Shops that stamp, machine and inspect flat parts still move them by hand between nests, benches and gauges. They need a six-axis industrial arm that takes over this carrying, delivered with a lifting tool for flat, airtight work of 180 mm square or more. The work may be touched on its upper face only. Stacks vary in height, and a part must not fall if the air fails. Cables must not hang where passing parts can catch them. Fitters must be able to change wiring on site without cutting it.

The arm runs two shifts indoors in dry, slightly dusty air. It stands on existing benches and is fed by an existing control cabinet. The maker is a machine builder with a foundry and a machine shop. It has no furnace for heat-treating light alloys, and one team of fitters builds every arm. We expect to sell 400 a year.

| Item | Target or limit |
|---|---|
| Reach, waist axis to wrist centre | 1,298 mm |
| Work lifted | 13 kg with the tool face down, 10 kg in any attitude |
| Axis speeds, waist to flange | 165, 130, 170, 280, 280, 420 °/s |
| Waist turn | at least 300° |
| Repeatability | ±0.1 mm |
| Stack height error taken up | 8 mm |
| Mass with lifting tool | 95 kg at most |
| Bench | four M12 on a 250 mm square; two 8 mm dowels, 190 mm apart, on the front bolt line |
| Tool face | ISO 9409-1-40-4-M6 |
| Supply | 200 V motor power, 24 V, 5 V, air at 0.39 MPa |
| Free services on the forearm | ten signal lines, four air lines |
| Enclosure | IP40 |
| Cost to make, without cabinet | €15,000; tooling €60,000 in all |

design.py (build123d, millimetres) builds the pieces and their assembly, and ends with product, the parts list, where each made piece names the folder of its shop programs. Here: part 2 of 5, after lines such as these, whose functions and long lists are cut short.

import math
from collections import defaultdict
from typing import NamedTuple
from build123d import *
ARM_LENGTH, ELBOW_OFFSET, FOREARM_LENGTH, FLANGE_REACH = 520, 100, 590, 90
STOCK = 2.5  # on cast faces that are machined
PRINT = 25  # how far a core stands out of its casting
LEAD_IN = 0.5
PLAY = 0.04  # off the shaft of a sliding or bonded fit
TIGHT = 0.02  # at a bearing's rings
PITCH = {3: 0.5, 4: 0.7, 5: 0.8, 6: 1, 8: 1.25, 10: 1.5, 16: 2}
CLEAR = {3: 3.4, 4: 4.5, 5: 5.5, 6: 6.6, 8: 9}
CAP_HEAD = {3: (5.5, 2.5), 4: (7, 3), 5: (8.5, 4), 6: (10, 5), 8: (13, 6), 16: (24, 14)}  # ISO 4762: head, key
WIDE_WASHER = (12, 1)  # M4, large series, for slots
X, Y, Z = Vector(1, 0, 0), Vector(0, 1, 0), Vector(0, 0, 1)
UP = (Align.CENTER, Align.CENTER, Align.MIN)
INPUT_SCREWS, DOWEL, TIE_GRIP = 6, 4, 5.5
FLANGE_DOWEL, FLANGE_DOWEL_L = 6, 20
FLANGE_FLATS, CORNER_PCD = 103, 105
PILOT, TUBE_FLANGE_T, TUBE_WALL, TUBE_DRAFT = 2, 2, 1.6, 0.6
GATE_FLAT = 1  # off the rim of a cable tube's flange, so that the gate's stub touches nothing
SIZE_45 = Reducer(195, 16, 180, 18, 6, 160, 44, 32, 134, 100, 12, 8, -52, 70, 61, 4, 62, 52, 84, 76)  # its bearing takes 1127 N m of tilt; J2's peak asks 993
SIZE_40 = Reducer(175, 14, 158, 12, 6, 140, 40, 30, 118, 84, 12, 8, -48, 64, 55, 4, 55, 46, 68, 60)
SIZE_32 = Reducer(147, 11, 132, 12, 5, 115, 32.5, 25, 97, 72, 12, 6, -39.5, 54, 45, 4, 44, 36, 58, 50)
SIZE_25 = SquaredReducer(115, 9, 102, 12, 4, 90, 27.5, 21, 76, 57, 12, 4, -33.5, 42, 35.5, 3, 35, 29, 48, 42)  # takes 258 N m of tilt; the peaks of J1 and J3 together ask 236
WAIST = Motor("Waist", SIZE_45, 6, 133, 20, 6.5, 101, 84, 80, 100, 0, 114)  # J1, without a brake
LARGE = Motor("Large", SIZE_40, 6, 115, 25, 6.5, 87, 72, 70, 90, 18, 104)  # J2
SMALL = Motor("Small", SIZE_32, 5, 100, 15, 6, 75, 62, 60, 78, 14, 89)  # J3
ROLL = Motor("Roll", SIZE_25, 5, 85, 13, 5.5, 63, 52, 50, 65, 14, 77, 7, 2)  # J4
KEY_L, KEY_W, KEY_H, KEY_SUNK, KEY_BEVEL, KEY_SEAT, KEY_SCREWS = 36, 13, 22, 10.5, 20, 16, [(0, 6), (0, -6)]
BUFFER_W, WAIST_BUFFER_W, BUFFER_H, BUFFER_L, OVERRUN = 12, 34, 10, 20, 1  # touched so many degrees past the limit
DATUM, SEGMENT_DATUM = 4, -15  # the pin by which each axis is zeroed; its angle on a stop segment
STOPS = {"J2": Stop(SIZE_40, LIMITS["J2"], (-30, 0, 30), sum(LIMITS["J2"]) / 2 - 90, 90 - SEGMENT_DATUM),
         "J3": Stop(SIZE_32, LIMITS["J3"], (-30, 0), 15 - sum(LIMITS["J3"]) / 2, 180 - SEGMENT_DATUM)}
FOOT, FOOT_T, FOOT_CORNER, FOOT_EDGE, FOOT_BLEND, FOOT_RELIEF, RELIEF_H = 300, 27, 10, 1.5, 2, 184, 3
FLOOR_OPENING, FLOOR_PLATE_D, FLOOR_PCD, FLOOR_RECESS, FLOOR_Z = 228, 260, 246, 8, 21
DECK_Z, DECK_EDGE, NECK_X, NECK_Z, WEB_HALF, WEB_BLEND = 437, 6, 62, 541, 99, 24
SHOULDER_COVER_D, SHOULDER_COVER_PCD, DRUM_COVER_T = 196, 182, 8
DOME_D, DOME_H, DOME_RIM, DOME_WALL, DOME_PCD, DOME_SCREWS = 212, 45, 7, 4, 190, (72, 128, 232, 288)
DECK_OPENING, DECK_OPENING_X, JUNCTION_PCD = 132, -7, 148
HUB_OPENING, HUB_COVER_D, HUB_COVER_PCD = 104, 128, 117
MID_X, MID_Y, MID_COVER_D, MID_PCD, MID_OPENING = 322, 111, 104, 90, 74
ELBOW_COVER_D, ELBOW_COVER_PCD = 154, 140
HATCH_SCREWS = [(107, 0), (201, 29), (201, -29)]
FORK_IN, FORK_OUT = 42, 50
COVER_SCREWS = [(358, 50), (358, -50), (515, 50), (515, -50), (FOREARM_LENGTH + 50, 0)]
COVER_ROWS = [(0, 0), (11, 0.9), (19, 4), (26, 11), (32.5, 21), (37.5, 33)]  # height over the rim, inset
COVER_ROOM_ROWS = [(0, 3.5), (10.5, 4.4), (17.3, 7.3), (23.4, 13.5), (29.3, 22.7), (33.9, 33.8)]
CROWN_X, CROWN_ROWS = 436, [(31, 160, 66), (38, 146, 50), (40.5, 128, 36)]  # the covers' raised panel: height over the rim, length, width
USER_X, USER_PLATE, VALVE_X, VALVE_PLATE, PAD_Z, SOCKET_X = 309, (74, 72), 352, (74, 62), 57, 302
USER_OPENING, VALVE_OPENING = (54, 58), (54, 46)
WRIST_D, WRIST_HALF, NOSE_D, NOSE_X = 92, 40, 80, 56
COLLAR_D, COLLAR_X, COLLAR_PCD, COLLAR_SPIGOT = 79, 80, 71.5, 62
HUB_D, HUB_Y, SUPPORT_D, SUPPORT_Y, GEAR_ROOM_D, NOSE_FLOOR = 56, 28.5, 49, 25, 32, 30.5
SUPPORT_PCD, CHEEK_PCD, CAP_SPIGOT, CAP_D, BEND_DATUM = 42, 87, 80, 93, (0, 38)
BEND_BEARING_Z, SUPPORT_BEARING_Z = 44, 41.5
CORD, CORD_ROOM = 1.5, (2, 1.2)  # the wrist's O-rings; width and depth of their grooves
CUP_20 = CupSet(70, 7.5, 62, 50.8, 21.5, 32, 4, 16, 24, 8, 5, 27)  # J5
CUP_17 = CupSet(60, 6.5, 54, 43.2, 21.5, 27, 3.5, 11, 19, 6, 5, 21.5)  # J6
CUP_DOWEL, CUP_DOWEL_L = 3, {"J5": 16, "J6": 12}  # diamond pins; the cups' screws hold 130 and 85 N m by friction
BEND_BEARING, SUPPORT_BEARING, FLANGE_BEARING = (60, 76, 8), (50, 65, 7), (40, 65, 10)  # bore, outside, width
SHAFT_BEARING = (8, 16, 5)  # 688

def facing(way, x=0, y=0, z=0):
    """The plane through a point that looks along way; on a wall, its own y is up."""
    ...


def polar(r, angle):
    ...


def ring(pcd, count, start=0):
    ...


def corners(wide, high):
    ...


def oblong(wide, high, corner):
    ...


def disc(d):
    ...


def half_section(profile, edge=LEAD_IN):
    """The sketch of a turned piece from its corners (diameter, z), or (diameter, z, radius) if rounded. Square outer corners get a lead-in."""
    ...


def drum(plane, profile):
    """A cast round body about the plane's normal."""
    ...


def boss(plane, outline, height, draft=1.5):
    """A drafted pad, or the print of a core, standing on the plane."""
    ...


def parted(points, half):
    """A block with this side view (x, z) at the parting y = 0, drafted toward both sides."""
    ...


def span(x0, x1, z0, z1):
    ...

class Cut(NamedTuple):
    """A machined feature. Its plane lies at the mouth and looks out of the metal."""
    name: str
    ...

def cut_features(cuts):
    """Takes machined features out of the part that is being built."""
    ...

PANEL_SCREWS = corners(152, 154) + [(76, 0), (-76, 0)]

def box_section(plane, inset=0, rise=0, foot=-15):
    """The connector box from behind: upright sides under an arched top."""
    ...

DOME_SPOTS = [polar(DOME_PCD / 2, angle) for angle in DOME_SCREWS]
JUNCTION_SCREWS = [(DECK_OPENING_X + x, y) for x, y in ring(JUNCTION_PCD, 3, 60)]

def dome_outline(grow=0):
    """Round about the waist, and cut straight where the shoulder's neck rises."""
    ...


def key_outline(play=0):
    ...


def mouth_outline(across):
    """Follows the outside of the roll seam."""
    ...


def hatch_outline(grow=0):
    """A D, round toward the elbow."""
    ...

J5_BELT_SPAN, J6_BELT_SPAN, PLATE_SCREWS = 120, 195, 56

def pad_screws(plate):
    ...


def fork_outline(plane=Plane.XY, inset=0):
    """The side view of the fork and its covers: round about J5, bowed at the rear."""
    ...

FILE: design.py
# ================================================================ wrist housing
NOSE, GEAR_SIDE, SUPPORT_SIDE = facing(X, NOSE_X), Plane((0, WRIST_HALF, 0), X, Y), Plane((0, -WRIST_HALF, 0), X, -Y)
HUB_FLOOR, SUPPORT_FLOOR, WRIST_BACK = GEAR_SIDE.offset(HUB_Y - WRIST_HALF), SUPPORT_SIDE.offset(SUPPORT_Y - WRIST_HALF), facing(-X, -WRIST_D / 2)
WRIST_CUTS = [
    *[Cut("side", "face", plane, WRIST_D + 28, over=STOCK + 1) for plane in (GEAR_SIDE, SUPPORT_SIDE)],
    Cut("J5 hub seat", "seat", GEAR_SIDE, HUB_D, WRIST_HALF - HUB_Y),
    Cut("flexspline threads", "tap", HUB_FLOOR, CUP_20.boss_screw, 14, CUP_20.screws),
    Cut("flexspline dowels", "ream", HUB_FLOOR, CUP_DOWEL, 8.5, CUP_20.dowels),
    Cut("support hub seat", "seat", SUPPORT_SIDE, SUPPORT_D, WRIST_HALF - SUPPORT_Y),
    Cut("hub O-ring groove", "bore", SUPPORT_FLOOR, GEAR_ROOM_D + 2 * CORD_ROOM[0], CORD_ROOM[1]),
    Cut("gear room", "bore", SUPPORT_SIDE, GEAR_ROOM_D, WRIST_HALF + GEAR_ROOM_D / 2 + 0.5),
    Cut("support hub threads", "tap", SUPPORT_FLOOR, 3, 7, ring(SUPPORT_PCD, 6, 30)),
    Cut("J5 datum", "ream", SUPPORT_SIDE, DATUM, 6, [BEND_DATUM]),
    Cut("nose", "face", NOSE, NOSE_D + 6, over=STOCK + 2),
    Cut("collar O-ring groove", "bore", NOSE, COLLAR_SPIGOT + 2 * CORD_ROOM[0], CORD_ROOM[1]),
    Cut("collar seat", "seat", NOSE.offset(-CORD_ROOM[1]), COLLAR_SPIGOT, NOSE_X - CORD_ROOM[1] - NOSE_FLOOR),
    Cut("way for the mitre gear", "bore", NOSE, GEAR_ROOM_D - 1, NOSE_X - 2),
    Cut("collar threads", "tap", NOSE, 3, 10.5, ring(COLLAR_PCD, 8, 22.5)),
]
GREASE_WAY = [Cut("grease way", "drill", WRIST_BACK, 4 - PITCH[4], (WRIST_D - GEAR_ROOM_D) / 2 + 1), Cut("grease plug thread", "tap", WRIST_BACK, 4, 7)]


def wrist_housing_outside():
    half = WRIST_HALF + STOCK
    with BuildPart() as housing:
        add(drum(facing(Y), [(0, -half), (WRIST_D - 2, -half, 10), (WRIST_D, 0), (WRIST_D - 2, half, 10), (0, half)]))
        add(boss(facing(X), disc(NOSE_D - 1), NOSE_X + 10, 0))
        add(parted(span(-60, NOSE_X + STOCK + 1, -60, 60), 60), mode=Mode.INTERSECT)
    return housing.part


def wrist_housing_openings():
    hub, room, nose = SUPPORT_D - 2 * STOCK, GEAR_ROOM_D - 2 * STOCK, COLLAR_SPIGOT - 2 * STOCK
    floor, end = SUPPORT_Y + STOCK, WRIST_HALF + PRINT
    return [drum(facing(-Y), [(0, -room / 2), (room, -room / 2), (room, floor), (hub, floor), (hub - 2, end), (0, end)]),
            drum(facing(X), [(0, 0), (room - 2, 0), (room - 2, NOSE_FLOOR + STOCK), (nose, NOSE_FLOOR + STOCK), (nose, NOSE_X + PRINT), (0, NOSE_X + PRINT + 2)]),
            boss(HUB_FLOOR.offset(STOCK), disc(HUB_D - 2 * STOCK), end - HUB_Y - STOCK)]


def make_wrist_housing():
    with BuildPart() as housing:
        add(wrist_housing_outside())
        cut_features(WRIST_CUTS + GREASE_WAY)
    return housing.part


# ================================================================ cast covers
COVER_SEAT, COVER_BOSS_D, DOME_SEAT, RIM_STOCK = 7, 10, 8, 2
WRIST_COVER_CUTS = [
    Cut("rim", "face", facing(-Z), fork_outline(inset=-2), over=STOCK + 1),
    Cut("room for the bearing cap", "bore", facing(-Z, FOREARM_LENGTH), CAP_D + 1.5, 6),
    Cut("counterbores", "bore", facing(Z, z=COVER_SEAT), 6, 0, COVER_SCREWS, 20),
    Cut("screw holes", "drill", facing(Z, z=COVER_SEAT), CLEAR[3], COVER_SEAT, COVER_SCREWS),
]
DOME_CUTS = [
    Cut("rim", "face", facing(-Z), dome_outline(2), over=STOCK + 1),
    Cut("counterbores", "bore", facing(Z, z=DOME_SEAT), 10, 0, DOME_SPOTS, 16),
    Cut("screw holes", "drill", facing(Z, z=DOME_SEAT), CLEAR[4], DOME_SEAT, DOME_SPOTS),
]


def raised_panel(wall=0):
    return [Pos(CROWN_X, 0, z - wall) * oblong(length - wall, width - wall, 0.4 * (width - wall)) for z, length, width in CROWN_ROWS]


def wrist_cover_outside():
    with BuildPart() as cover:
        loft([fork_outline(Plane.XY.offset(z or -RIM_STOCK), inset) for z, inset in COVER_ROWS])
        loft(raised_panel())
    return cover.part


def wrist_cover_room():
    with BuildPart() as room:
        loft([fork_outline(Plane.XY.offset(z or -RIM_STOCK), inset) for z, inset in COVER_ROOM_ROWS])
        loft(raised_panel(COVER_ROWS[-1][0] - COVER_ROOM_ROWS[-1][0]))
        with Locations(*[(x, y, -RIM_STOCK - 1) for x, y in COVER_SCREWS]):
            Cone(COVER_BOSS_D / 2, COVER_BOSS_D / 2 + 2, 36, align=UP, mode=Mode.SUBTRACT)
    return room.part


def make_wrist_cover():
    with BuildPart() as cover:
        add(wrist_cover_outside())
        add(wrist_cover_room(), mode=Mode.SUBTRACT)
        cut_features(WRIST_COVER_CUTS)
    return cover.part


def dome_body(wall=0):
    with BuildPart() as dome:
        with BuildSketch(Plane.XZ):
            with BuildLine():
                edge = (DOME_D / 2 + 2, DOME_RIM - 2 - 1.3 * wall)
                TangentArc((0, DOME_H - wall), edge, tangent=(1, 0))
                Polyline(edge, (edge[0], -10), (0, -10), (0, DOME_H - wall))
            make_face()
        revolve(axis=Axis.Z)
        add(boss(Plane.XY.offset(-RIM_STOCK), dome_outline(-wall), DOME_H + 10, 2), mode=Mode.INTERSECT)
    return dome.part


def turret_dome_room():
    with BuildPart() as room:
        add(dome_body(DOME_WALL))
        with Locations(*[(*polar(DOME_PCD / 2 + 2, angle), -RIM_STOCK - 1) for angle in DOME_SCREWS]):
            Cone(9, 12, 30, align=UP, mode=Mode.SUBTRACT)
    return room.part


def make_turret_dome():
    with BuildPart() as dome:
        add(dome_body())
        add(turret_dome_room(), mode=Mode.SUBTRACT)
        cut_features(DOME_CUTS)
    return dome.part


# ================================================================ turned and flat pieces, in general
def turned(profile, cuts=(), edge=LEAD_IN):
    with BuildPart() as piece:
        revolve(half_section(profile, edge), Axis.Z)
        cut_features(cuts)
    return piece.part


def flat(outline, thickness, cuts=()):
    with BuildPart() as piece:
        extrude(outline, amount=thickness, dir=Z)
        cut_features(cuts)
    return piece.part


def sleeve(bore, d, low, high):
    return [(bore, low), (d, low), (d, high), (bore, high)]


def rounded(points, corner):
    with BuildSketch() as sketch:
        Polygon(*points, align=None)
        fillet(sketch.vertices(), corner)
    return sketch.sketch


def top(z):
    return Plane.XY.offset(z)


def under(z):
    return facing(-Z, z=z)


def holes(thickness, d, spots=((0, 0),)):
    return Cut("holes", "drill", top(thickness), d, thickness, spots)


def tapped(thickness, d, spots):
    return Cut("threads", "tap", top(thickness), d, thickness + 2 * PITCH[d], spots)


# ================================================================ J1 to J4: built-in servos and end stops
SEAT_PLAY = 0.14  # of a spigot in a casting, where its screws or its bearing set the place
O_RING, O_RING_ROOM, SHAFT_WEB, LINER_WALL = 2, (2.7, 1.6), 6, 1.5
BRAKE_ANGLE, ENCODER_ANGLE, LEAD_HOLE = 22, -22, 7.5


def motor_housing_profile(m):
    """The tail bearing slides in the through bore, which also centres the brake or encoder."""
    g = m.gear
    shell, step, groove = min(m.stator_d + 8, m.sleeve_d - 2), -g.depth - 5, g.body_d + 2 * O_RING_ROOM[0]
    return [(g.flange_d, 0), (g.flange_d, -m.flange_t), (m.sleeve_d - SEAT_PLAY, -m.flange_t), (m.sleeve_d - SEAT_PLAY, step), (shell, step), (shell, m.back_z),
            (m.bearing_d + TIGHT / 2, m.back_z), (m.bearing_d + TIGHT / 2, m.wall_z), (m.stator_d, m.wall_z), (m.stator_d, -g.depth - 1),
            (g.body_d, -g.depth - 1), (g.body_d, -O_RING_ROOM[1]), (groove, -O_RING_ROOM[1]), (groove, 0)]


def motor_housing_cuts(m):
    wall = m.wall_z - m.back_z
    return [Cut("flange screws", "drill", top(0), CLEAR[m.gear.screw], m.flange_t, m.gear.spots),
            Cut("clocking hole", "ream", top(0), FLANGE_DOWEL, m.flange_t + 1, [m.gear.clock]),
            Cut("tie threads", "tap", top(0), 4, m.flange_t + 1.5, m.gear.ties),
            Cut("brake and post threads", "tap", under(m.back_z), 4, wall + 1.5, ring(m.tail_pcd, 4, 45) + m.posts),
            Cut("motor lead", "drill", under(m.back_z), LEAD_HOLE, wall, [m.lead])]


def squaring_cuts(z, thickness):
    """The flats of a flange at J4, and the way for the datum pin."""
    return [Cut("flats", "contour", top(z), mouth_outline(FLANGE_FLATS), thickness + 0.5), Cut("way for the datum pin", "drill", top(z), CLEAR[DATUM], thickness, [SIZE_25.datum])]


def winding_liner(m):
    """The stack seats on it, and it insulates the lower end winding, which stands 2.5 from the bore."""
    return turned(sleeve(m.liner_d - 2 * LINER_WALL, m.liner_d, m.wall_z, m.stack_foot), edge=0)


def rotor_shaft_profile(m):
    g = m.gear
    collar, tail, room = m.rotor_bore + 5, m.journal - 2 - 2 * PLAY, g.in_pcd + CAP_HEAD[g.in_screw][0] + 1
    return [(collar, g.in_z + 3), (collar, m.stack_top), (m.rotor_bore - PLAY, m.stack_top), (m.rotor_bore - PLAY, m.wall_z),
            (m.journal + TIGHT, m.wall_z), (m.journal + TIGHT, m.back_z + 3), (tail, m.back_z + 3), (tail, m.tail_z),
            (room, m.tail_z), (room, g.in_z - SHAFT_WEB), (g.bore, g.in_z - SHAFT_WEB), (g.bore, g.in_z), (g.in_d, g.in_z), (g.in_d, g.in_z + 3)]


def rotor_shaft_cuts(m):
    return [Cut("input screws", "drill", top(m.gear.in_z), CLEAR[m.gear.in_screw], SHAFT_WEB, ring(m.gear.in_pcd, INPUT_SCREWS)),
            Cut("flat for brake and encoder", "pocket", facing(X, m.flat - PLAY, 0, m.tail_z), oblong(32, 2 * (m.back_z - m.tail_z), 6.5), over=2)]


def cable_tube(g, end):
    """Lines the spinning bore; its flange is captive between the output and the link."""
    d, head, flange = g.bore - 1, g.out_z + TUBE_FLANGE_T, g.tube_flange - 0.4
    tip = d - 2 * (head - end) * math.tan(math.radians(TUBE_DRAFT))
    with BuildPart() as tube:
        add(turned([(tip - 2 * TUBE_WALL, end), (tip, end, 0.6), (d, g.out_z), (flange - 0.2, g.out_z), (flange, head), (d - 2 * TUBE_WALL, head, 2.5)], edge=0))
        split(bisect_by=Plane.YZ.offset(flange / 2 - GATE_FLAT), keep=Keep.BOTTOM)
    return tube.part


def key_end(side):
    """A striking face of the key, bevelled so that the buffer before it lies along the key's orbit."""
    return facing((side * Y).rotate(Axis.Z, side * KEY_BEVEL), -0.5, side * (KEY_L / 2 - 2.75))


def key_cuts():
    with BuildSketch() as nose:
        add(key_outline())
        for side in (-1, 1):
            split(bisect_by=key_end(side), keep=Keep.BOTTOM)
    return [Cut("striking faces", "contour", top(KEY_H), nose.sketch, KEY_H - KEY_SUNK - 1),
            Cut("counterbores", "bore", top(KEY_H), 9, KEY_H - KEY_SEAT, KEY_SCREWS), holes(KEY_SEAT, CLEAR[5], KEY_SCREWS)]


def buffer_seats(s):
    """The ends of a segment, each a buffer's length before the key's face where that strikes."""
    middle, half = sum(s.screws) / len(s.screws), 180 - (s.limits[1] - s.limits[0]) / 2 - OVERRUN
    return [-Plane(Rot(Z=middle + side * half) * Pos(s.orbit, 0, s.thickness - BUFFER_H / 2) * key_end(-side).offset(BUFFER_L).location) for side in (-1, 1)]


def stop_segment_blank(s):
    with BuildPart() as segment:
        with BuildSketch():
            Circle(s.gear.flange_d / 2)
            Circle(s.gear.body_d / 2 + 1, mode=Mode.SUBTRACT)
        extrude(amount=s.thickness)
        for end in buffer_seats(s):
            split(bisect_by=end, keep=Keep.BOTTOM)
    return segment.part


def stop_segment_cuts(s):
    d, face = s.gear.screw, top(s.thickness)
    return [Cut("counterbores", "bore", face, CAP_HEAD[d][0] + 1, d, s.spots), holes(s.seat, CLEAR[d], s.spots),
            Cut("dowel holes", "ream", face, FLANGE_DOWEL, s.thickness + 0.5, s.dowels), Cut("datum", "ream", face, DATUM, 6, [polar(s.datum_r, SEGMENT_DATUM)])]


def stop_segment(s):
    with BuildPart() as segment:
        add(stop_segment_blank(s))
        cut_features(stop_segment_cuts(s))
    return segment.part


def make_j2_stop_segment():
    return stop_segment(STOPS["J2"])


def make_j3_stop_segment():
    return stop_segment(STOPS["J3"])


def make_stop_key():
    return flat(key_outline(2 * PLAY), KEY_H, key_cuts())


def make_stop_buffer():
    with BuildPart() as buffer:
        Box(BUFFER_W, BUFFER_H, BUFFER_L, align=UP)
    return buffer.part


def make_waist_stop_buffer():
    with BuildPart() as buffer:
        Box(WAIST_BUFFER_W, BUFFER_H, BUFFER_L, align=UP)
    return buffer.part


def make_waist_motor_housing():
    return turned(motor_housing_profile(WAIST), motor_housing_cuts(WAIST))


def make_large_motor_housing():
    return turned(motor_housing_profile(LARGE), motor_housing_cuts(LARGE))


def make_small_motor_housing():
    return turned(motor_housing_profile(SMALL), motor_housing_cuts(SMALL))


def make_roll_motor_housing():
    return turned(motor_housing_profile(ROLL), squaring_cuts(0, ROLL.flange_t) + motor_housing_cuts(ROLL))


def make_waist_winding_liner():
    return winding_liner(WAIST)


def make_large_winding_liner():
    return winding_liner(LARGE)


def make_small_winding_liner():
    return winding_liner(SMALL)


def make_roll_winding_liner():
    return winding_liner(ROLL)


def make_waist_rotor_shaft():
    return turned(rotor_shaft_profile(WAIST), rotor_shaft_cuts(WAIST))


def make_large_rotor_shaft():
    return turned(rotor_shaft_profile(LARGE), rotor_shaft_cuts(LARGE))


def make_small_rotor_shaft():
    return turned(rotor_shaft_profile(SMALL), rotor_shaft_cuts(SMALL))


def make_roll_rotor_shaft():
    return turned(rotor_shaft_profile(ROLL), rotor_shaft_cuts(ROLL))


def make_waist_cable_tube():
    return cable_tube(SIZE_45, WAIST.tail_z - 1)


def make_large_cable_tube():
    return cable_tube(SIZE_40, LARGE.tail_z - 1)


def make_small_cable_tube():
    return cable_tube(SIZE_32, SMALL.tail_z - 1)


def make_roll_cable_tube():
    return cable_tube(SIZE_25, ROLL.tail_z - 1)


# ================================================================ belt stages of J5 and J6
BELT_PITCH, BELT_LAND, BELT_BACK, GROOVE_D, GROOVE_DEPTH = 3, 0.38, 0.85, 1.9, 1.25  # HTD 3M
WRIST_TEETH, WRIST_BELT_W = 30, 9
SERVO_W, SERVO_PCD, SERVO_PILOT, SERVO_FLANGE_T, SERVO_SHAFT = 38, 45, 30, 5, 25
MOTOR_PLATE_T, BELT_TAKE_UP, MOTOR_HUB = 3, 3, 9
SHAFT_D, SHAFT_KEY_W, SHAFT_KEY_L, KEYWAY_FLOOR, KEY_CROWN = 8, 2, 10, 2.8, 4.8  # DIN 6885 A; floor and crown from the axis

MOTOR_PLATE_THREADS = [tapped(MOTOR_PLATE_T, 3, ring(SERVO_PCD, 4, 45))]


def pulley_radius(teeth):
    return teeth * BELT_PITCH / (2 * math.pi) - BELT_LAND


def pulley_grooves(teeth, z):
    with BuildSketch(top(z)) as grooves:
        with PolarLocations(pulley_radius(teeth) - GROOVE_DEPTH + GROOVE_D / 2 + 0.5, teeth):
            SlotCenterToCenter(1, GROOVE_D)
    return grooves.sketch


def motor_plate_blank():
    with BuildPart() as plate:
        with BuildSketch():
            RectangleRounded(SERVO_W, PLATE_SCREWS + WIDE_WASHER[0] + 4, 3.2)
            Circle(SERVO_PILOT / 2 + 0.15, mode=Mode.SUBTRACT)
            with GridLocations(0, PLATE_SCREWS, 1, 2):  # slots to tension the belt
                SlotCenterToCenter(BELT_TAKE_UP, CLEAR[4], mode=Mode.SUBTRACT)
        extrude(amount=MOTOR_PLATE_T)
    return plate.part


def make_motor_plate():
    with BuildPart() as plate:
        add(motor_plate_blank())
        cut_features(MOTOR_PLATE_THREADS)
    return plate.part


# ================================================================ wrist gearing; z is measured from the wrist centre
# Two sealed rooms hold NLGI 2 strain wave gear grease: 20 g for J5, and 30 g for the mitre gears and J6. Each has a fill plug and a vent plug.
SHIM_T, HUB_LIP_T, CAP_FLANGE_T, CAP_ROOF, CAP_Z = 0.2, 1.5, 5, 66, 70
BEND_BEARING_TOP, BELT_Z, SHIM = BEND_BEARING_Z + BEND_BEARING[2], CAP_Z + 1.5, (70.5, 75.8, SHIM_T)
J5_SPLINE_Z, SHAFT_END = BEND_BEARING_TOP + HUB_LIP_T + 0.5, BELT_Z + WRIST_BELT_W + 1.5
J5_FLOOR, CAP_BEARING_Z = J5_SPLINE_Z - CUP_20.cup, J5_SPLINE_Z + CUP_20.width + 0.2
MITRE_MODULE, MITRE_TEETH, MITRE_FACE, MITRE_BACK = 1.5, 18, 6, 23
GENERATOR_HUB, GENERATOR_KEY, HEAD_ROOM, CLAMP_RIM, CLAMP_SPIGOT = 7.5, 2, 3.2, 1.5, 2
CLAMP_NIP = 0.03  # the clamp disc's spigot is ground to suit the bearing, so that its rim nips the inner ring by this much
SEAL_RING_Z, RING_LIP, FLANGE_SHIM = COLLAR_X - 5, 1.2, (58, 64.8, SHIM_T)  # the ring seats on the collar and clamps the bearing through a shim
J6_BEARING_Z, COLLAR_TOP = SEAL_RING_Z - FLANGE_BEARING[2], SEAL_RING_Z - RING_LIP
J6_SPLINE_Z, JOURNAL_END = J6_BEARING_Z - CLAMP_RIM - CUP_17.cup, J6_BEARING_Z + CLAMP_SPIGOT
J6_PLATE_Z, J6_PLATE_T, J6_PLATE_D = J6_SPLINE_Z - CUP_17.width, 3, COLLAR_SPIGOT - 0.2
SEAT_D, SLIDING_SEAT_D, SEAT_W = SHAFT_BEARING[1] - TIGHT / 2, SHAFT_BEARING[1] + TIGHT / 2, SHAFT_BEARING[2]
JOURNAL_D, SLIDING_JOURNAL_D = SHAFT_D + TIGHT / 4, SHAFT_D - TIGHT / 4
SHAFT_SHIM = (13, 15.5, 0.3)  # between the J5 shaft's outer bearing and the cap's shoulder
CAP_SHOULDER_Z = CAP_BEARING_Z + SEAT_W + SHAFT_SHIM[2]
FLANGE_D, FLANGE_PCD, FLANGE_RECESS, FLANGE_PIN = 50, 40, 25, 6  # ISO 9409-1-40-4-M6
LIP_SEAL, J5_SEAL, PINION_SEAL = (FLANGE_D, 58, 4), (SHAFT_D, 12, 3), (SHAFT_D, 16, 5)  # bore, outside, width
J6_INNER_Z, PINION_OUTER_Z = J6_PLATE_Z - 0.2 - SEAT_W, CAP_Z - PINION_SEAL[2] - 0.5 - SEAT_W
CAP_PLUGS, COLLAR_VENT = ring(42, 2, 90), facing(X, COLLAR_D / 2, 0, J6_BEARING_Z - 3)
CAP_PLUG_L, CAP_PLUG_SEAL = 5, (8, 1)  # the cap's plugs seat on sealing washers, with their tips clear of the wave generator
# Eight cap screws bear on J6's circular spline itself and hold 85 N m by friction; two diamond pins clock it. The other four screws hold the input plate on it.
J6_SPLINE_HOLES, J6_SPLINE_DOWELS = ring(CUP_17.pcd, 12), ring(CUP_17.pcd, 2, 45)
J6_PLATE_SCREWS, J6_SPLINE_SCREWS = J6_SPLINE_HOLES[::3], J6_SPLINE_HOLES[1::3] + J6_SPLINE_HOLES[2::3]

J5_HUB = [(HUB_D - TIGHT, HUB_Y), (HUB_D - TIGHT, WRIST_HALF + CORD_ROOM[1]), (BEND_BEARING[0] + TIGHT / 2, WRIST_HALF + CORD_ROOM[1]), (BEND_BEARING[0] + TIGHT / 2, BEND_BEARING_TOP),
          (65, BEND_BEARING_TOP), (65, BEND_BEARING_TOP + HUB_LIP_T), (52, BEND_BEARING_TOP + HUB_LIP_T), (52, J5_FLOOR), (SEAT_D, J5_FLOOR), (SEAT_D, J5_FLOOR - 2), (13, J5_FLOOR - 2), (13, HUB_Y)]
J5_HUB_CUTS = [Cut("flexspline screws", "drill", under(HUB_Y), CLEAR[CUP_20.boss_screw], J5_FLOOR - HUB_Y, CUP_20.screws),
               Cut("flexspline dowels", "ream", under(HUB_Y), CUP_DOWEL, J5_FLOOR - HUB_Y + 1, CUP_20.dowels)]
J5_SPACER = sleeve(BEND_BEARING[0] + 0.1, 65, WRIST_HALF, BEND_BEARING_Z)  # ground so that the hub's lip nips the inner ring by 0.03
GEAR_CAP = [(CAP_SPIGOT - TIGHT, BEND_BEARING_Z + CORD_ROOM[1]), (CAP_SPIGOT - TIGHT, FORK_OUT), (CAP_D, FORK_OUT), (CAP_D, FORK_OUT + CAP_FLANGE_T), (75, FORK_OUT + CAP_FLANGE_T), (75, CAP_ROOF),
            (22, CAP_ROOF), (22, CAP_Z), (J5_SEAL[1], CAP_Z), (J5_SEAL[1], CAP_SHOULDER_Z), (SLIDING_SEAT_D, CAP_SHOULDER_Z), (SLIDING_SEAT_D, CAP_BEARING_Z + 0.6), (53, CAP_BEARING_Z + 0.6),
            (53, J5_SPLINE_Z + CUP_20.width), (CUP_20.d, J5_SPLINE_Z + CUP_20.width), (CUP_20.d, BEND_BEARING_TOP + SHIM_T),
            (BEND_BEARING[1] - TIGHT / 2, BEND_BEARING_TOP + SHIM_T), (BEND_BEARING[1] - TIGHT / 2, BEND_BEARING_Z + CORD_ROOM[1])]
GEAR_CAP_CUTS = [Cut("spline screws", "drill", top(CAP_ROOF), CLEAR[3], 5, ring(CUP_20.pcd, 12)),
                 Cut("grease plug threads", "tap", top(CAP_ROOF), 4, 5.5, CAP_PLUGS),
                 Cut("cheek screws", "drill", top(FORK_OUT + CAP_FLANGE_T), CLEAR[3], CAP_FLANGE_T, ring(CHEEK_PCD, 8, 22.5))]
SUPPORT_HUB = [(GEAR_ROOM_D - 0.2, MITRE_BACK), (GEAR_ROOM_D - 0.2, SUPPORT_Y), (SUPPORT_D - SEAT_PLAY, SUPPORT_Y), (SUPPORT_D - SEAT_PLAY, WRIST_HALF),
               (SUPPORT_BEARING[0] - TIGHT, SUPPORT_BEARING_Z), (SUPPORT_BEARING[0] - TIGHT, FORK_OUT), (24, FORK_OUT),
               (24, CAP_Z), (SEAT_D, CAP_Z), (SEAT_D, PINION_OUTER_Z), (13, PINION_OUTER_Z), (13, MITRE_BACK + SEAT_W), (SEAT_D, MITRE_BACK + SEAT_W), (SEAT_D, MITRE_BACK)]
SUPPORT_HUB_CUTS = [Cut("hub screws", "drill", top(FORK_OUT), CLEAR[3], FORK_OUT - SUPPORT_Y, ring(SUPPORT_PCD, 6, 30))]
INPUT_PLATE = [(23, MITRE_BACK), (23, J6_PLATE_Z - J6_PLATE_T), (J6_PLATE_D, J6_PLATE_Z - J6_PLATE_T), (J6_PLATE_D, J6_PLATE_Z + PILOT), (CUP_17.d, J6_PLATE_Z + PILOT), (CUP_17.d, J6_PLATE_Z),
               (45, J6_PLATE_Z), (45, J6_PLATE_Z - 0.8), (SEAT_D, J6_PLATE_Z - 0.8), (SEAT_D, J6_INNER_Z), (13, J6_INNER_Z), (13, MITRE_BACK + SEAT_W), (SEAT_D, MITRE_BACK + SEAT_W), (SEAT_D, MITRE_BACK)]
INPUT_PLATE_CUTS = [Cut("plate screws", "drill", top(J6_PLATE_Z), CLEAR[3], J6_PLATE_T, J6_PLATE_SCREWS),
                    Cut("room for the spline screws' heads", "drill", top(J6_PLATE_Z), 5.9, J6_PLATE_T, J6_SPLINE_SCREWS),
                    Cut("grease ways", "drill", top(J6_PLATE_Z), 5, J6_PLATE_T, ring(32, 4, 45))]
COLLAR = [(COLLAR_SPIGOT - PLAY, J6_SPLINE_Z - 2), (COLLAR_SPIGOT - PLAY, NOSE_X), (COLLAR_D, NOSE_X), (COLLAR_D, COLLAR_TOP), (FLANGE_BEARING[1], COLLAR_TOP), (FLANGE_BEARING[1], J6_BEARING_Z),
          (57, J6_BEARING_Z), (57, J6_BEARING_Z - 6), (46, J6_BEARING_Z - 6), (46, J6_SPLINE_Z), (CUP_17.d, J6_SPLINE_Z), (CUP_17.d, J6_SPLINE_Z - 2)]
COLLAR_CUTS = [Cut("nose screws", "drill", top(COLLAR_TOP), CLEAR[3], COLLAR_TOP - NOSE_X, ring(COLLAR_PCD, 8, 22.5)),
               Cut("spline threads", "tap", under(J6_SPLINE_Z), 3, 8, J6_SPLINE_HOLES),
               Cut("spline dowels", "ream", under(J6_SPLINE_Z), CUP_DOWEL, 6, J6_SPLINE_DOWELS),
               Cut("grease vent", "tap", COLLAR_VENT, 4, 12.6)]
SEAL_RING = [(LIP_SEAL[1], SEAL_RING_Z + SHIM_T), (FLANGE_BEARING[1] + PLAY, SEAL_RING_Z + SHIM_T), (FLANGE_BEARING[1] + PLAY, COLLAR_TOP), (COLLAR_D, COLLAR_TOP), (COLLAR_D, COLLAR_X), (LIP_SEAL[1], COLLAR_X)]
SEAL_RING_CUTS = [Cut("counterbores", "bore", top(COLLAR_X), 6, HEAD_ROOM, ring(COLLAR_PCD, 8, 22.5)),
                  Cut("nose screws", "drill", top(COLLAR_X - HEAD_ROOM), CLEAR[3], COLLAR_X - HEAD_ROOM - COLLAR_TOP, ring(COLLAR_PCD, 8, 22.5)),
                  Cut("J6 datum", "ream", top(COLLAR_X), DATUM, 3, [(0, COLLAR_PCD / 2)])]  # at zero, a two-pin gauge fits it and the flange's pin hole
TOOL_FLANGE = [(0, J6_BEARING_Z - 4.5), (CUP_17.boss_bore - PLAY, J6_BEARING_Z - 4.5), (CUP_17.boss_bore - PLAY, JOURNAL_END), (FLANGE_BEARING[0] + TIGHT, JOURNAL_END),
               (FLANGE_BEARING[0] + TIGHT, SEAL_RING_Z), (FLANGE_D, SEAL_RING_Z), (FLANGE_D, FLANGE_REACH), (FLANGE_RECESS, FLANGE_REACH), (FLANGE_RECESS, FLANGE_REACH - 6), (0, FLANGE_REACH - 6)]
TOOL_FLANGE_CUTS = [Cut("tool threads", "tap", top(FLANGE_REACH), 6, 11.5, ring(FLANGE_PCD, 4, 45)),
                    Cut("pin hole", "ream", top(FLANGE_REACH), FLANGE_PIN, FLANGE_PIN + 1.3, [(0, FLANGE_PCD / 2)]),
                    Cut("flexspline threads", "tap", under(JOURNAL_END), CUP_17.boss_screw, 8.5, CUP_17.screws),
                    Cut("flexspline dowels", "ream", under(JOURNAL_END), CUP_DOWEL, 5.5, CUP_17.dowels)]
CLAMP_DISC = [(CUP_17.boss_bore, -CLAMP_RIM), (47, -CLAMP_RIM), (47, CLAMP_NIP), (FLANGE_BEARING[0] - 0.2, CLAMP_NIP), (FLANGE_BEARING[0] - 0.2, CLAMP_SPIGOT), (CUP_17.boss_bore, CLAMP_SPIGOT)]
CLAMP_DISC_CUTS = [Cut("flexspline screws", "drill", top(CLAMP_SPIGOT), CLEAR[CUP_17.boss_screw], CLAMP_RIM + CLAMP_SPIGOT, CUP_17.screws),
                   Cut("flexspline dowels", "ream", top(CLAMP_SPIGOT), CUP_DOWEL, CLAMP_RIM + CLAMP_SPIGOT + 1, CUP_17.dowels)]


def shaft_profile(low, high, *collar, tip=JOURNAL_D):
    return [(0, low), (tip, low), (tip, collar[0]), (11, collar[0]), (11, collar[1]), (JOURNAL_D, collar[1]), (JOURNAL_D, high), (0, high)]


def shaft_key_outline(length=SHAFT_KEY_L):
    with BuildSketch() as sketch:
        SlotOverall(length, SHAFT_KEY_W, rotation=90)
    return sketch.sketch


def keyways(*heights):
    return [Cut("keyways", "pocket", facing(X, KEYWAY_FLOOR), shaft_key_outline(), 0, [(0, z) for z in heights], 2)]


PULLEY_KEY_Z, MITRE_KEY_Z = BELT_Z + WRIST_BELT_W / 2, MITRE_BACK - SHAFT_KEY_L / 2 - 0.1
J5_SHAFT = shaft_profile(J5_FLOOR - 2, SHAFT_END, J5_FLOOR - 2 + SEAT_W, J5_SPLINE_Z - GENERATOR_HUB, tip=SLIDING_JOURNAL_D)  # its tip slides into the pilot bearing
J5_SHAFT_CUTS = keyways(J5_SPLINE_Z - GENERATOR_KEY, PULLEY_KEY_Z)
PINION_SHAFT = shaft_profile(10, SHAFT_END, MITRE_BACK + SEAT_W, PINION_OUTER_Z)
PINION_SHAFT_CUTS = keyways(MITRE_KEY_Z, PULLEY_KEY_Z)
J6_SHAFT = shaft_profile(10, J6_SPLINE_Z + GENERATOR_HUB + 1, MITRE_BACK + SEAT_W, J6_INNER_Z)
J6_SHAFT_CUTS = keyways(MITRE_KEY_Z, J6_SPLINE_Z + GENERATOR_KEY)


def make_j5_hub():
    return turned(J5_HUB, J5_HUB_CUTS)


def make_j5_spacer_ring():
    return turned(J5_SPACER, edge=0.3)


def make_j5_gear_cap():
    """Its spigot centres it in the cheek, and it holds the bend bearing, the circular spline and the shaft's bearing on one axis."""
    return turned(GEAR_CAP, GEAR_CAP_CUTS)


def make_j5_shaft():
    return turned(J5_SHAFT, J5_SHAFT_CUTS)


def make_support_hub():
    return turned(SUPPORT_HUB, SUPPORT_HUB_CUTS)


def make_pinion_shaft():
    return turned(PINION_SHAFT, PINION_SHAFT_CUTS)


def make_j6_shaft():
    return turned(J6_SHAFT, J6_SHAFT_CUTS)


def make_j6_input_plate():
    return turned(INPUT_PLATE, INPUT_PLATE_CUTS)


def make_wrist_collar():
    return turned(COLLAR, COLLAR_CUTS)


def make_collar_ring():
    return turned(SEAL_RING, SEAL_RING_CUTS, 0.3)


def make_bearing_clamp_disc():
    return turned(CLAMP_DISC, CLAMP_DISC_CUTS)


def make_tool_flange():
    return turned(TOOL_FLANGE, TOOL_FLANGE_CUTS)


# ================================================================ covers, panel and harness fittings
SHEET, THIN_SHEET, DRUM_COVER_SEAT = 3, 2, 3.5
GUIDE_H, GUIDE_W, GUIDE_T, GUIDE_HOLE, GUIDE_SCREWS = 32, 40, 10, 30, 20
FLOOR_GUIDE_X, LEAD_SLIT = 55, 7
GROMMET_BORE, GROMMET_D, GROMMET_LIP, GROMMET_NECK, TIE_W = 25, 35, 2.2, 4.5, 2.5  # a tie round the neck closes it on the harness
ROLL_GUIDE, ROLL_BUNDLE, ROLL_NECK = 20, 15, 20  # bore of the grommet before J4; bore and neck of the one behind it
MAIN_SOCKET, SIGNAL_SOCKET, AIR_INLETS, EARTH_SPOT = (5, -30), (53, -30), [(-57, -34), (-34, -62)], (42, -60)
MAIN_SOCKET_D, MAIN_FLANGE, MAIN_SOCKET_SCREWS, SIGNAL_THREAD = 51, 57, corners(44.5, 44.5), 16  # the main socket has shell size 32 of MIL-DTL-5015
LID, LID_Y, LID_WINDOW, LID_SCREWS = (130, 66), 42, (106, 56), corners(118, 50)
BOARD, BOARD_T, BOARD_SCREWS, BOARD_POST = (100, 50), 1.6, corners(91, 41), 8
CELL_HOLDERS, HOLDER_HOLES, BOARD_PLUG = [(-11, 9.5), (-11, -9.5)], [(23.3, -6), (-23.3, 6)], (41, 0)
USER_SOCKET = (SOCKET_X - USER_X, 0)
AIR_OUTLETS, DIRECT_OUTLET = [(-18, -20), (-18, 20), (0, -20), (18, -20), (0, 20), (18, 20)], (18, 0)  # a pair for each valve, the tool's last, and the straight line
PORT_THREAD, PORT_BLOCK_T, VALVE_THREAD, VALVE_BACK = 5, 10, 10, -10
PANEL_THREADS = [tapped(SHEET, 3, [(x, y + LID_Y) for x, y in LID_SCREWS]),
                 tapped(SHEET, 4, [(x + MAIN_SOCKET[0], y + MAIN_SOCKET[1]) for x, y in MAIN_SOCKET_SCREWS] + [EARTH_SPOT])]
PORT_FACE = under(SHEET - PORT_BLOCK_T)
USER_PLATE_CUTS = [Cut("port block", "contour", PORT_FACE, oblong(USER_OPENING[0] - 4, USER_OPENING[1] - 4, 6), PORT_BLOCK_T - SHEET),
                   Cut("socket hole", "drill", PORT_FACE, SIGNAL_THREAD + 0.5, PORT_BLOCK_T, [USER_SOCKET]),
                   Cut("air ports", "tap", PORT_FACE, PORT_THREAD, PORT_BLOCK_T + 1, [*AIR_OUTLETS, DIRECT_OUTLET]),
                   Cut("screw holes", "drill", under(0), CLEAR[3], SHEET, pad_screws(USER_PLATE))]
GUIDE_THREADS = [Cut("threads", "tap", facing(-Y), 4, 10, [(side * GUIDE_SCREWS / 2, GUIDE_T / 2) for side in (1, -1)])]
MANIFOLD_SCREWS = [(15, 0), (-15, 0)]


class Coupling(NamedTuple):
    """A latching wire-to-wire connector with two rows of contacts. Its socket has ears that snap into a plate, whose face is z = 0."""
    poles: int
    pitch: float
    amps: float
    socket_l: float = 17
    plug_l: float = 8
    mouth: float = 3

    width = property(lambda c: c.poles / 2 * c.pitch + 3.6)
    height = property(lambda c: 2 * c.pitch + 3.6)
    cut_out = property(lambda c: (c.width + 3.5, c.height + 0.3))
    back = property(lambda c: c.mouth - c.socket_l)
    front = property(lambda c: c.mouth + c.plug_l)


class Union(NamedTuple):
    """A push-in bulkhead union for air tube. Its hexagon stands on z = 0."""
    tube: float
    thread: float
    across: float
    back: float = -25
    front: float = 8


COUPLINGS = {"Power": Coupling(4, 5.7, 23, 28, 12), "Roll power": Coupling(4, 3, 8, mouth=13.5),
             "Motor loom": Coupling(24, 3, 8), "Encoder loom": Coupling(20, 3, 8), "Signal loom": Coupling(22, 3, 8)}
UNIONS = {"Small": Union(4, 12, 14), "Large": Union(6, 14, 17)}
POWER, ROLL_POWER = COUPLINGS["Power"], COUPLINGS["Roll power"]
SHELF_ANGLE, LEAD_BEND, SOCKET_TIE = 32, 18, 7  # a motor's socket lies on its saddle, a bend away from the lead's exit, and is tied so far from its back
SADDLE_EARTH, SADDLE_EARTH_R, SADDLE_EAR_W = 50, 28, 12  # an ear of J3's saddle carries the elbow's earth stud
SADDLE_THREAD = [tapped(THIN_SHEET, 4, [polar(SADDLE_EARTH_R, SADDLE_EARTH)])]
JUNCTION_D, JUNCTION_R, JUNCTION_SLIT = 160, 44, 135
JUNCTION_SPOTS = {name: Rot(Z=angle) * Pos(X=JUNCTION_R) * Rot(Z=-90)
                  for name, angle in (("Encoder loom", 0), ("Power", 55), ("Large", 98), ("Signal loom", 178), ("Small", 227), ("Motor loom", 278))}


def guide_screws(x):
    return [(x, GUIDE_SCREWS / 2), (x, -GUIDE_SCREWS / 2)]


def drum_cover_profile(d):
    return [(0, 4), (d - 28, 4), (d - 28, 0), (d, 0), (d, DRUM_COVER_T, 3), (0, DRUM_COVER_T)]


def drum_cover_cuts(pcd):
    return [Cut("counterbores", "bore", top(DRUM_COVER_T), 8, DRUM_COVER_T - DRUM_COVER_SEAT, ring(pcd, 3, 90)),
            Cut("screw holes", "drill", top(DRUM_COVER_SEAT), CLEAR[4], DRUM_COVER_SEAT, ring(pcd, 3, 90))]


def make_shoulder_cover():
    return turned(drum_cover_profile(SHOULDER_COVER_D), drum_cover_cuts(SHOULDER_COVER_PCD))


def make_elbow_cover():
    return turned(drum_cover_profile(ELBOW_COVER_D), drum_cover_cuts(ELBOW_COVER_PCD))


def make_hub_cover():
    return flat(disc(HUB_COVER_D), SHEET, [holes(SHEET, CLEAR[4], ring(HUB_COVER_PCD, 4, 45))])


def make_mid_cover():
    return flat(disc(MID_COVER_D), SHEET, [holes(SHEET, CLEAR[4], ring(MID_PCD, 4, 45) + guide_screws(0))])


def make_elbow_hatch():
    return flat(hatch_outline(), SHEET, [holes(SHEET, CLEAR[4], HATCH_SCREWS)])


def make_bottom_plate():
    return flat(disc(FLOOR_PLATE_D), SHEET, [holes(SHEET, CLEAR[4], ring(FLOOR_PCD, 6) + guide_screws(-FLOOR_GUIDE_X))])


def panel_blank():
    return flat(box_section(Plane.XY, 1, foot=RELIEF_H + 1), SHEET,
                [holes(SHEET, CLEAR[4], PANEL_SCREWS), holes(SHEET, MAIN_SOCKET_D + 0.5, [MAIN_SOCKET]), holes(SHEET, SIGNAL_THREAD + 0.4, [SIGNAL_SOCKET]),
                 holes(SHEET, VALVE_THREAD + 0.3, AIR_INLETS[:1]), holes(SHEET, UNIONS["Large"].thread + 0.3, AIR_INLETS[1:]),
                 Cut("battery window", "pocket", top(SHEET), oblong(*LID_WINDOW, 3), SHEET, [(0, LID_Y)])])


def make_connector_panel():
    with BuildPart() as panel:
        add(panel_blank())
        cut_features(PANEL_THREADS)
    return panel.part


def make_battery_lid():
    return flat(oblong(*LID, 4), THIN_SHEET, [holes(THIN_SHEET, CLEAR[3], LID_SCREWS + BOARD_SCREWS)])


def make_battery_board():
    with BuildPart() as board:
        Box(*BOARD, BOARD_T, align=UP)
        with Locations(*BOARD_SCREWS):
            Hole(1.6)
        with Locations(*CELL_HOLDERS), Locations(*HOLDER_HOLES):
            Hole(1.3)
    return board.part


def make_user_plate():
    """Each air port is tapped through: a push-in fitting goes in below, and the user's fitting or a plug on top."""
    with BuildPart() as plate:
        extrude(top(SHEET) * oblong(*USER_PLATE, 4), amount=-PORT_BLOCK_T)
        cut_features(USER_PLATE_CUTS)
    return plate.part


def make_valve_plate():
    return flat(oblong(*VALVE_PLATE, 4), SHEET, [holes(SHEET, CLEAR[3], pad_screws(VALVE_PLATE) + MANIFOLD_SCREWS)])


def harness_guide_blank():
    with BuildPart() as guide:
        with BuildSketch():
            Rectangle(GUIDE_W, GUIDE_H, align=(Align.CENTER, Align.MIN))
            with Locations((0, GUIDE_H)):
                Circle(GUIDE_W / 2)
                Circle(GUIDE_HOLE / 2, mode=Mode.SUBTRACT)
                Rectangle(LEAD_SLIT, GUIDE_W, align=(Align.CENTER, Align.MIN), mode=Mode.SUBTRACT)  # the leads go in one by one
        extrude(amount=GUIDE_T)
    return guide.part


def make_harness_guide():
    with BuildPart() as guide:
        add(harness_guide_blank())
        cut_features(GUIDE_THREADS)
    return guide.part


def shelf(m):
    """Where the back of a motor's socket lies on the saddle; y runs along the socket."""
    return Pos(*m.lead) * Rot(Z=180 - SHELF_ANGLE) * Pos(Y=LEAD_BEND)


def harness_saddle(m):
    """Holds the harness on a joint's axis, clear of the spinning shaft, and carries the motor's socket: tied flat on a shelf, or at J4 snapped in upright."""
    with BuildPart() as saddle:
        with BuildSketch():
            Circle(GUIDE_HOLE / 2 + 8)
            SlotCenterToCenter(m.tail_pcd, 10.5, rotation=90)
            if m is SMALL:
                with PolarLocations(SADDLE_EARTH_R / 2, 1, SADDLE_EARTH):
                    SlotCenterToCenter(SADDLE_EARTH_R, SADDLE_EAR_W)
            if m is ROLL:
                RectangleRounded(m.lead[0] + 7.5, 19, 3, align=(Align.MIN, Align.CENTER))
                with Locations(m.lead):
                    Rectangle(*ROLL_POWER.cut_out, rotation=90, mode=Mode.SUBTRACT)
            else:
                with Locations(shelf(m) * Pos(-POWER.width / 2, -2)):
                    RectangleRounded(m.lead[0], POWER.socket_l, 3, align=(Align.MIN, Align.MIN))
                with Locations(shelf(m) * Pos(POWER.width / 2 + 1.25, SOCKET_TIE)):
                    Rectangle(2.5, TIE_W + 1.5, mode=Mode.SUBTRACT)
                with PolarLocations(m.tail_pcd / 2, 1, -45):  # over a screw of the encoder
                    Circle(4.5, mode=Mode.SUBTRACT)
            Circle(GUIDE_HOLE / 2, mode=Mode.SUBTRACT)
            Rectangle(GUIDE_W, LEAD_SLIT, align=(Align.MAX, Align.CENTER), mode=Mode.SUBTRACT)
            with Locations(*m.posts):
                Circle(CLEAR[4] / 2, mode=Mode.SUBTRACT)
        extrude(amount=THIN_SHEET)
    return saddle.part


def make_waist_harness_saddle():
    return harness_saddle(WAIST)


def make_large_harness_saddle():
    return harness_saddle(LARGE)


def make_small_harness_saddle():
    with BuildPart() as saddle:
        add(harness_saddle(SMALL))
        cut_features(SADDLE_THREAD)
    return saddle.part


def make_roll_harness_saddle():
    return harness_saddle(ROLL)


def make_junction_plate():
    """Lies under the dome. The base's harness rises through its middle and plugs into the arm's, whose sockets it holds."""
    with BuildPart() as plate:
        with BuildSketch():
            with Locations((DECK_OPENING_X, 0)):
                Circle(JUNCTION_D / 2)
            split(bisect_by=Plane.YZ.offset(NECK_X - DOME_WALL - 3), keep=Keep.BOTTOM)
            Circle(GUIDE_HOLE / 2, mode=Mode.SUBTRACT)
            Rectangle(JUNCTION_D, LEAD_SLIT, JUNCTION_SLIT, (Align.MIN, Align.CENTER), Mode.SUBTRACT)
            with Locations(*JUNCTION_SCREWS):
                Circle(CLEAR[4] / 2, mode=Mode.SUBTRACT)
            for name, spot in JUNCTION_SPOTS.items():
                with Locations(spot):
                    if name in UNIONS:
                        Circle(UNIONS[name].thread / 2 + 0.15, mode=Mode.SUBTRACT)
                    else:
                        Rectangle(*COUPLINGS[name].cut_out, mode=Mode.SUBTRACT)
        extrude(amount=THIN_SHEET)
    return plate.part


# ================================================================ gripper; z = 0 is the tool flange
# A plate that floats on a ball spline and a spring, and lifts flat work by vacuum. Its finger, pad and cleat are fixed.
# A non-return valve keeps the vacuum if the air fails, a switch tells the controller whether it stands, and a puff from the twin valve's other half lets the work go.
TOOL_D, ADAPTER_T, STEM_TOP, STEM_SEAT, BOLT_SEAT = 54, 6, -15, -26, -20
SPACER_SEAT, CROSS_PIN_Z = -3, (STEM_TOP + STEM_SEAT) / 2
TOOL_SPACER = (6.4, 12, SPACER_SEAT - STEM_TOP)  # bore, outside, length; a tool screw at 12 N m puts 130 MPa on its seat
SPLINE_D, SPRING_TOP, SPRING_SEAT_D, SPRING_SEAT_T = 20, -39, 40, 2
BUSH_D, BUSH_FOOT_D, BUSH_FOOT_Z, BUSH_PCD = 30, 60, -78, 50
CROSS_Z, CROSS_T, STRIP_T, NEST_TOP, PLATE_Z, GRIPPER_PLATE = -85, 8, 4, -105, -146, (256, 158)
PLATE_NOTCH, PLATE_NOTCH_Y = (30, 84), -4  # depth and width, in the rear edge
FLOAT, BUSH_TOP, BUSH_END, SPLINE_JOURNAL, CROSS_PIN, CROSS_PIN_L = 10, -51, -111, 16, 4, 50
STOP_WASHER, RELEASE_HOLE = (6.4, 25, 3), 26  # one screw, reached through the plate, takes the gripper off and frees the tool screws
MAT, MAT_T, MAT_X, CHAMBER, CHAMBER_X = (158, 154), 5, 13, (96, 134), 9  # 96 cm2 hold 670 N at the switch's -70 kPa, twice what a full-speed swing of 10 kg asks
VACUUM_PORTS = [(36, 49), (30, 63), (19, 50)]  # ejector, blow-off valve, switch
BAR_Y, BAR_T, JAW_T, FINGER_T = -58, 5, 8, 10
BAR_SCREWS, JAW_SCREWS, FINGER_SCREWS = [(-50, -96)], [(-25, -93), (25, -86)], [(80, -76), (80, -92)]  # x, z
CLAMP_SCREW, CLEAT_SCREW = (66, -78), (82, -92)
POST_HOLES, NEST_HOLES = [(-67, -132), (-53, -132)], [(15, -132), (41, -132)]  # spare threads


class Block(NamedTuple):
    """Stands on the gripper's plate, held by two screws from below."""
    x: float
    y: float
    length: float
    width: float
    head: float

    height = property(lambda b: b.head - PLATE_Z)
    outline = property(lambda b: oblong(b.length, b.width, 2))
    screws = property(lambda b: [(s * (b.length / 2 - 7), 0) if b.length > b.width else (0, s * (b.width / 2 - 7)) for s in (1, -1)])
    place = property(lambda b: Pos(b.x, b.y, PLATE_Z))

    def foot_threads(self):
        return Cut("foot threads", "tap", under(0), 4, 10, self.screws)

    def top_threads(self, spots):
        return Cut("top threads", "tap", top(self.height), 4, 12, [(x - self.x, y - self.y) for x, y in spots])

    def side_threads(self, side, spots):
        return Cut("side threads", "tap", facing(side * Y, y=side * self.width / 2), 4, 9, [(side * (self.x - x), z - PLATE_Z) for x, z in spots])


END_BLOCK, STOP_BLOCK, NEST = Block(-77, 27, 16, 66, CROSS_Z - CROSS_T), Block(-91, 46, 11, 28, -123), Block(8, 2, 80, 76, NEST_TOP)
SHORT_POST, TALL_POST = Block(-60, BAR_Y + 12, 36, 24, -82), Block(74, BAR_Y + 12, 28, 24, -66)
BLOCKS = [END_BLOCK, STOP_BLOCK, NEST, SHORT_POST, TALL_POST]
BLOCK_SCREWS = [(b.x + x, b.y + y) for b in BLOCKS for x, y in b.screws]
CROSS_SCREWS, BUSH_SCREWS = [(END_BLOCK.x, 6), (END_BLOCK.x, 48)], ring(BUSH_PCD, 4, 45)
END_BLOCK_CUTS = [END_BLOCK.foot_threads(), END_BLOCK.top_threads(CROSS_SCREWS)]
NEST_CUTS = [NEST.foot_threads(), NEST.top_threads(BUSH_SCREWS), NEST.side_threads(-1, NEST_HOLES), Cut("lightening pocket", "pocket", under(0), oblong(52, 64, 11), 22),
             Cut("room for the spline nut", "bore", top(NEST.height), BUSH_D + 2, 20, [(-NEST.x, -NEST.y)])]
SHORT_POST_CUTS = [SHORT_POST.foot_threads(), SHORT_POST.side_threads(-1, BAR_SCREWS + POST_HOLES)]
TALL_POST_CUTS = [TALL_POST.foot_threads(), TALL_POST.side_threads(-1, [CLAMP_SCREW, CLEAT_SCREW]), TALL_POST.side_threads(1, FINGER_SCREWS)]
ADAPTER = [(10, 4), (FLANGE_RECESS - PLAY, 4), (FLANGE_RECESS - PLAY, 0), (TOOL_D, 0), (TOOL_D, -ADAPTER_T), (22, -ADAPTER_T), (22, STEM_TOP + 0.2), (10, STEM_TOP + 0.2)]  # its boss stops just short of the stem
ADAPTER_CUTS = [Cut("spacer seats", "bore", under(-ADAPTER_T), TOOL_SPACER[1], ADAPTER_T + SPACER_SEAT, ring(FLANGE_PCD, 4, 45)),
                Cut("tool screws", "drill", under(SPACER_SEAT), CLEAR[6], -SPACER_SEAT, ring(FLANGE_PCD, 4, 45)),
                Cut("pin hole", "ream", under(-ADAPTER_T), FLANGE_PIN, ADAPTER_T + 1, [(FLANGE_PCD / 2, 0)])]
STEM = sleeve(SPLINE_JOURNAL, TOOL_D, STEM_SEAT, STEM_TOP)
CROSS_HOLE = Cut("cross pin hole", "drill", facing(X, TOOL_D / 2, 0, CROSS_PIN_Z), CROSS_PIN, TOOL_D)
STEM_CUTS = [Cut("counterbores", "bore", under(STEM_SEAT), 11, BOLT_SEAT - STEM_SEAT, ring(FLANGE_PCD, 4, 45)),
             Cut("tool screws", "drill", under(BOLT_SEAT), CLEAR[6], STEM_TOP - BOLT_SEAT, ring(FLANGE_PCD, 4, 45))]
SPRING_SEAT = [(SPLINE_D + 0.1, STEM_SEAT), (SPLINE_D + 2.5, STEM_SEAT), (SPLINE_D + 2.5, SPRING_TOP + SPRING_SEAT_T), (SPRING_SEAT_D, SPRING_TOP + SPRING_SEAT_T), (SPRING_SEAT_D, SPRING_TOP),
               (BUSH_D + 2.4, SPRING_TOP), (BUSH_D + 2.4, BUSH_TOP - 1), (BUSH_D + 0.4, BUSH_TOP - 1), (BUSH_D + 0.4, BUSH_TOP + FLOAT), (SPLINE_D + 0.1, BUSH_TOP + FLOAT)]  # its skirt covers the ball tracks
CROSSPIECE = rounded([(-85, -6), (-32, -31), (32, -31), (32, 31), (-50, 60), (-85, 60)], 4) - disc(BUSH_D + 0.5)
CROSSPIECE_HOLES = [holes(CROSS_T, CLEAR[4], CROSS_SCREWS + BUSH_SCREWS)]
TOP_STRIP = rounded(span(-88, -66, -6, 60), 3)
SPACER, SPACER_T = oblong(58, 58, 4) - disc(BUSH_D + 2), CROSS_Z - CROSS_T - NEST_TOP
SPACER_HOLES = [holes(SPACER_T, CLEAR[4], BUSH_SCREWS)]
VACUUM_THREADS = [tapped(SHEET, PORT_THREAD, VACUUM_PORTS)]
SIDE_CLEAT = rounded([(74, -103), (100, -101), (100, -72), (88, -72), (88, -85), (76, -87)], 2)
SIDE_BAR = rounded([(-58, -104), (40, -92), (76, -85), (76, -68), (50, -69), (40, -76), (-58, -89)], 3)
SIDE_BAR_HOLES = [holes(BAR_T, CLEAR[4], BAR_SCREWS + JAW_SCREWS + [CLAMP_SCREW])]
SIDE_PAD = rounded([(-36, -119), (-16, -117), (6, -108), (8, -103), (42, -96), (42, -78), (-40, -88)], 2)
SIDE_PAD_THREADS = [tapped(JAW_T, 4, JAW_SCREWS)]
FINGER = rounded([(8, -64), (12, -77), (28, -77), (30, -63), (50, -62), (70, -68), (70, -101), (114, -99), (119, -58), (102, -48), (82, -53), (64, -46)], 4)

FINGER_HOLES = [holes(FINGER_T, CLEAR[4], FINGER_SCREWS)]


def make_tool_adapter():
    return turned(ADAPTER, ADAPTER_CUTS)


def make_gripper_stem():
    return turned(STEM, [*STEM_CUTS, CROSS_HOLE])


def make_spring_seat():
    return turned(SPRING_SEAT)


def make_top_strip():
    return flat(TOP_STRIP, STRIP_T, [holes(STRIP_T, CLEAR[4], CROSS_SCREWS)])


def make_side_cleat():
    return flat(SIDE_CLEAT, STRIP_T, [holes(STRIP_T, CLEAR[4], [CLEAT_SCREW])])


def make_crosspiece():
    return flat(CROSSPIECE, CROSS_T, CROSSPIECE_HOLES)


def make_gripper_spacer():
    return flat(SPACER, SPACER_T, SPACER_HOLES)


def make_end_block():
    return flat(END_BLOCK.outline, END_BLOCK.height, END_BLOCK_CUTS)


def make_stop_block():
    return flat(STOP_BLOCK.outline, STOP_BLOCK.height, [STOP_BLOCK.foot_threads()])


def make_centre_block():
    return flat(NEST.outline, NEST.height, NEST_CUTS)


def make_short_post():
    return flat(SHORT_POST.outline, SHORT_POST.height, SHORT_POST_CUTS)


def make_tall_post():
    return flat(TALL_POST.outline, TALL_POST.height, TALL_POST_CUTS)


def make_side_bar():
    return flat(SIDE_BAR, BAR_T, SIDE_BAR_HOLES)


def make_side_pad():
    return flat(SIDE_PAD, JAW_T, SIDE_PAD_THREADS)


def make_hold_down_finger():
    return flat(FINGER, FINGER_T, FINGER_HOLES)


def gripper_plate_blank():
    notch = Cut("notch", "pocket", top(SHEET), oblong(2 * PLATE_NOTCH[0], PLATE_NOTCH[1], 6), SHEET, [(-GRIPPER_PLATE[0] / 2, PLATE_NOTCH_Y)])
    return flat(oblong(*GRIPPER_PLATE, 6), SHEET, [notch, holes(SHEET, CLEAR[4], BLOCK_SCREWS), holes(SHEET, RELEASE_HOLE)])


def make_gripper_plate():
    with BuildPart() as plate:
        add(gripper_plate_blank())
        cut_features(VACUUM_THREADS)
    return plate.part


MAT_HOLES = [((0, 0), RELEASE_HOLE), *[(spot, 9) for spot in BLOCK_SCREWS if abs(spot[0] - MAT_X) < MAT[0] / 2]]
MAT_OUTLINE, MAT_CORNER, TONGUE_X, TONGUE_HALF = [(x + MAT_X, y) for x, y in corners(*MAT)], 6, 51, RELEASE_HOLE / 2 + MAT_T
# A tongue keeps the plate's holes out of the chamber.
MAT_WINDOW = [(x + CHAMBER_X, y) for x, y in corners(*CHAMBER)]
MAT_WINDOW[2:2] = span(CHAMBER_X - CHAMBER[0] / 2, TONGUE_X, TONGUE_HALF, -TONGUE_HALF)


def make_suction_mat():
    """Closed-cell foam, taller than the screw heads under the plate."""
    return flat(rounded(MAT_OUTLINE, MAT_CORNER) - rounded(MAT_WINDOW, MAT_CORNER), MAT_T, [holes(MAT_T, d, [spot]) for spot, d in MAT_HOLES])
